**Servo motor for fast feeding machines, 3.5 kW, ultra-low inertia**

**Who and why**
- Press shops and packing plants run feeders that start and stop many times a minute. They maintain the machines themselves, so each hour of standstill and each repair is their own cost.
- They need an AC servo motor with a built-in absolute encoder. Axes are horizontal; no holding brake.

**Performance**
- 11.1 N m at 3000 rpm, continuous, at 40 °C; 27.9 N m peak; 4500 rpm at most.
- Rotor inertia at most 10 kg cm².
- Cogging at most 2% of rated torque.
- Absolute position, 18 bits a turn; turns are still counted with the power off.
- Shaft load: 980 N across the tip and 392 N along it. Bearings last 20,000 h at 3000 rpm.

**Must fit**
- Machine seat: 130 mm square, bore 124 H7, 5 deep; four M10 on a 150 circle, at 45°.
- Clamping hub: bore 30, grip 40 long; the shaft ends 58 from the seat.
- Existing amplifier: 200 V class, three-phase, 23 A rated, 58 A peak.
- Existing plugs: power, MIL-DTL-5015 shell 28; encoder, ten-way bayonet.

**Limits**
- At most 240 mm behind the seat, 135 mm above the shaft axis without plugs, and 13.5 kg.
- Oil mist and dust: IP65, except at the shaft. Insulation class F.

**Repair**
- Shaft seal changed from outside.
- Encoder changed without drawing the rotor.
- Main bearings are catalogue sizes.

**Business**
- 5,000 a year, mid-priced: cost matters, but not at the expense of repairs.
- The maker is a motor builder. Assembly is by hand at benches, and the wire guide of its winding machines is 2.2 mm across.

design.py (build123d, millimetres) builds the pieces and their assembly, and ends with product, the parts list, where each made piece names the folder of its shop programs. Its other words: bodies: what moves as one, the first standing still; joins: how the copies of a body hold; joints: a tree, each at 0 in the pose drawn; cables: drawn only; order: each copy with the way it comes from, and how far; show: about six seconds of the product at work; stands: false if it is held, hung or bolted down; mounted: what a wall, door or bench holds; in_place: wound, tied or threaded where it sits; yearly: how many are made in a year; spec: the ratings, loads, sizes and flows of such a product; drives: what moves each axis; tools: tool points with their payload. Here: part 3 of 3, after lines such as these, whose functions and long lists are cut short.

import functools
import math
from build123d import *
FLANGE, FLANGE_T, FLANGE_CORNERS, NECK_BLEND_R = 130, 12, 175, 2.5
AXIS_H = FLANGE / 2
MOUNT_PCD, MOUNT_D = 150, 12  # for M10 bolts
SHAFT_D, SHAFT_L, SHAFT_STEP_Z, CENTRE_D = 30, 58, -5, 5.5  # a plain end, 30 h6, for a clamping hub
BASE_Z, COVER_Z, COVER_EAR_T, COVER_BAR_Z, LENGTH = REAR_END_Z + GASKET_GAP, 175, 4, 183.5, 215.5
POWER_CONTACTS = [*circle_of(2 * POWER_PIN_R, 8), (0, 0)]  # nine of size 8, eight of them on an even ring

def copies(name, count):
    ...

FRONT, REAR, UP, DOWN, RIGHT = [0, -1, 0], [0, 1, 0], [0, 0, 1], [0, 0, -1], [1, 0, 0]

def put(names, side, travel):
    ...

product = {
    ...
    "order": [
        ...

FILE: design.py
        {"group": "rear", "steps": [{"put": ["Rear bracket-1"]}, put("Bracket O-ring-2", FRONT, 10), put("Rear wave washer-1", FRONT, 25), put("Bearing O-ring-1", FRONT, 10)]},
        put("@rear", REAR, 30), put(copies("Rear screw", 4), REAR, 30),
        put(copies("Earth terminal", 2), UP, 10), put(copies("Earth washer", 2), UP, 10), put(copies("Earth screw", 2), UP, 15), put("Box gasket-1", UP, 20),
        {"group": "box", "steps": [{"put": ["Connector box-1"]}, put("Earth terminal-3", DOWN, 25), put("Earth washer-3", DOWN, 20), put("Earth screw-3", DOWN, 25)]},
        put("@box", UP, 15), put("Receptacle gasket-1", UP, 5),
        put(["Power receptacle-1", *copies("Power contact", len(POWER_CONTACTS))], UP, 20), put(copies("Box screw seal", 4), UP, 30), put(copies("Box screw", 4), UP, 65),
        put("Coupling slider-1", REAR, 10), put("Encoder gasket-1", REAR, 15), put("Encoder base-1", REAR, 15), put(copies("Compression limiter", 7), REAR, 15),
        put("@encoder", REAR, 15), put(copies("Frame screw", 3), REAR, 50), put("Encoder gasket-2", REAR, 35), put("Harness plug-1", REAR, 8), put("@cover", REAR, 45), put(copies("Cover screw", 4), REAR, 65), put("Warning label-1", RIGHT, 5),
    ],
    "show": [{"move": {"shaft": 180}, "seconds": 1}, {"move": {"shaft": -180}, "seconds": 1.5}, {"move": {"shaft": 1440}, "seconds": 3.5, "steady": True}],
    "stands": False,
    "mounted": ["Front bracket-1"],
    "tools": [{"on": "Shaft-1", "at": [0, -SHAFT_L, AXIS_H], "payload_kg": 100}],
    "spec": {"grams": 12000, "size": [FLANGE, LENGTH + SHAFT_L, None], "volts": 200, "watts": 3500, "ip": 65, "mates": [["Front bracket-1", f"PCD {MOUNT_PCD}"]],  # IP65 holds with both plugs on, and not at the shaft
             "loads": [{"on": "Shaft-1", "newtons": 980, "way": [0, 0, -1], "at": [0, -SHAFT_L, AXIS_H]}, {"on": "Shaft-1", "newtons": 392, "way": REAR, "at": [0, -SHAFT_L, AXIS_H]},
                       {"joint": "shaft", "newton_metres": 27.9}]},
}
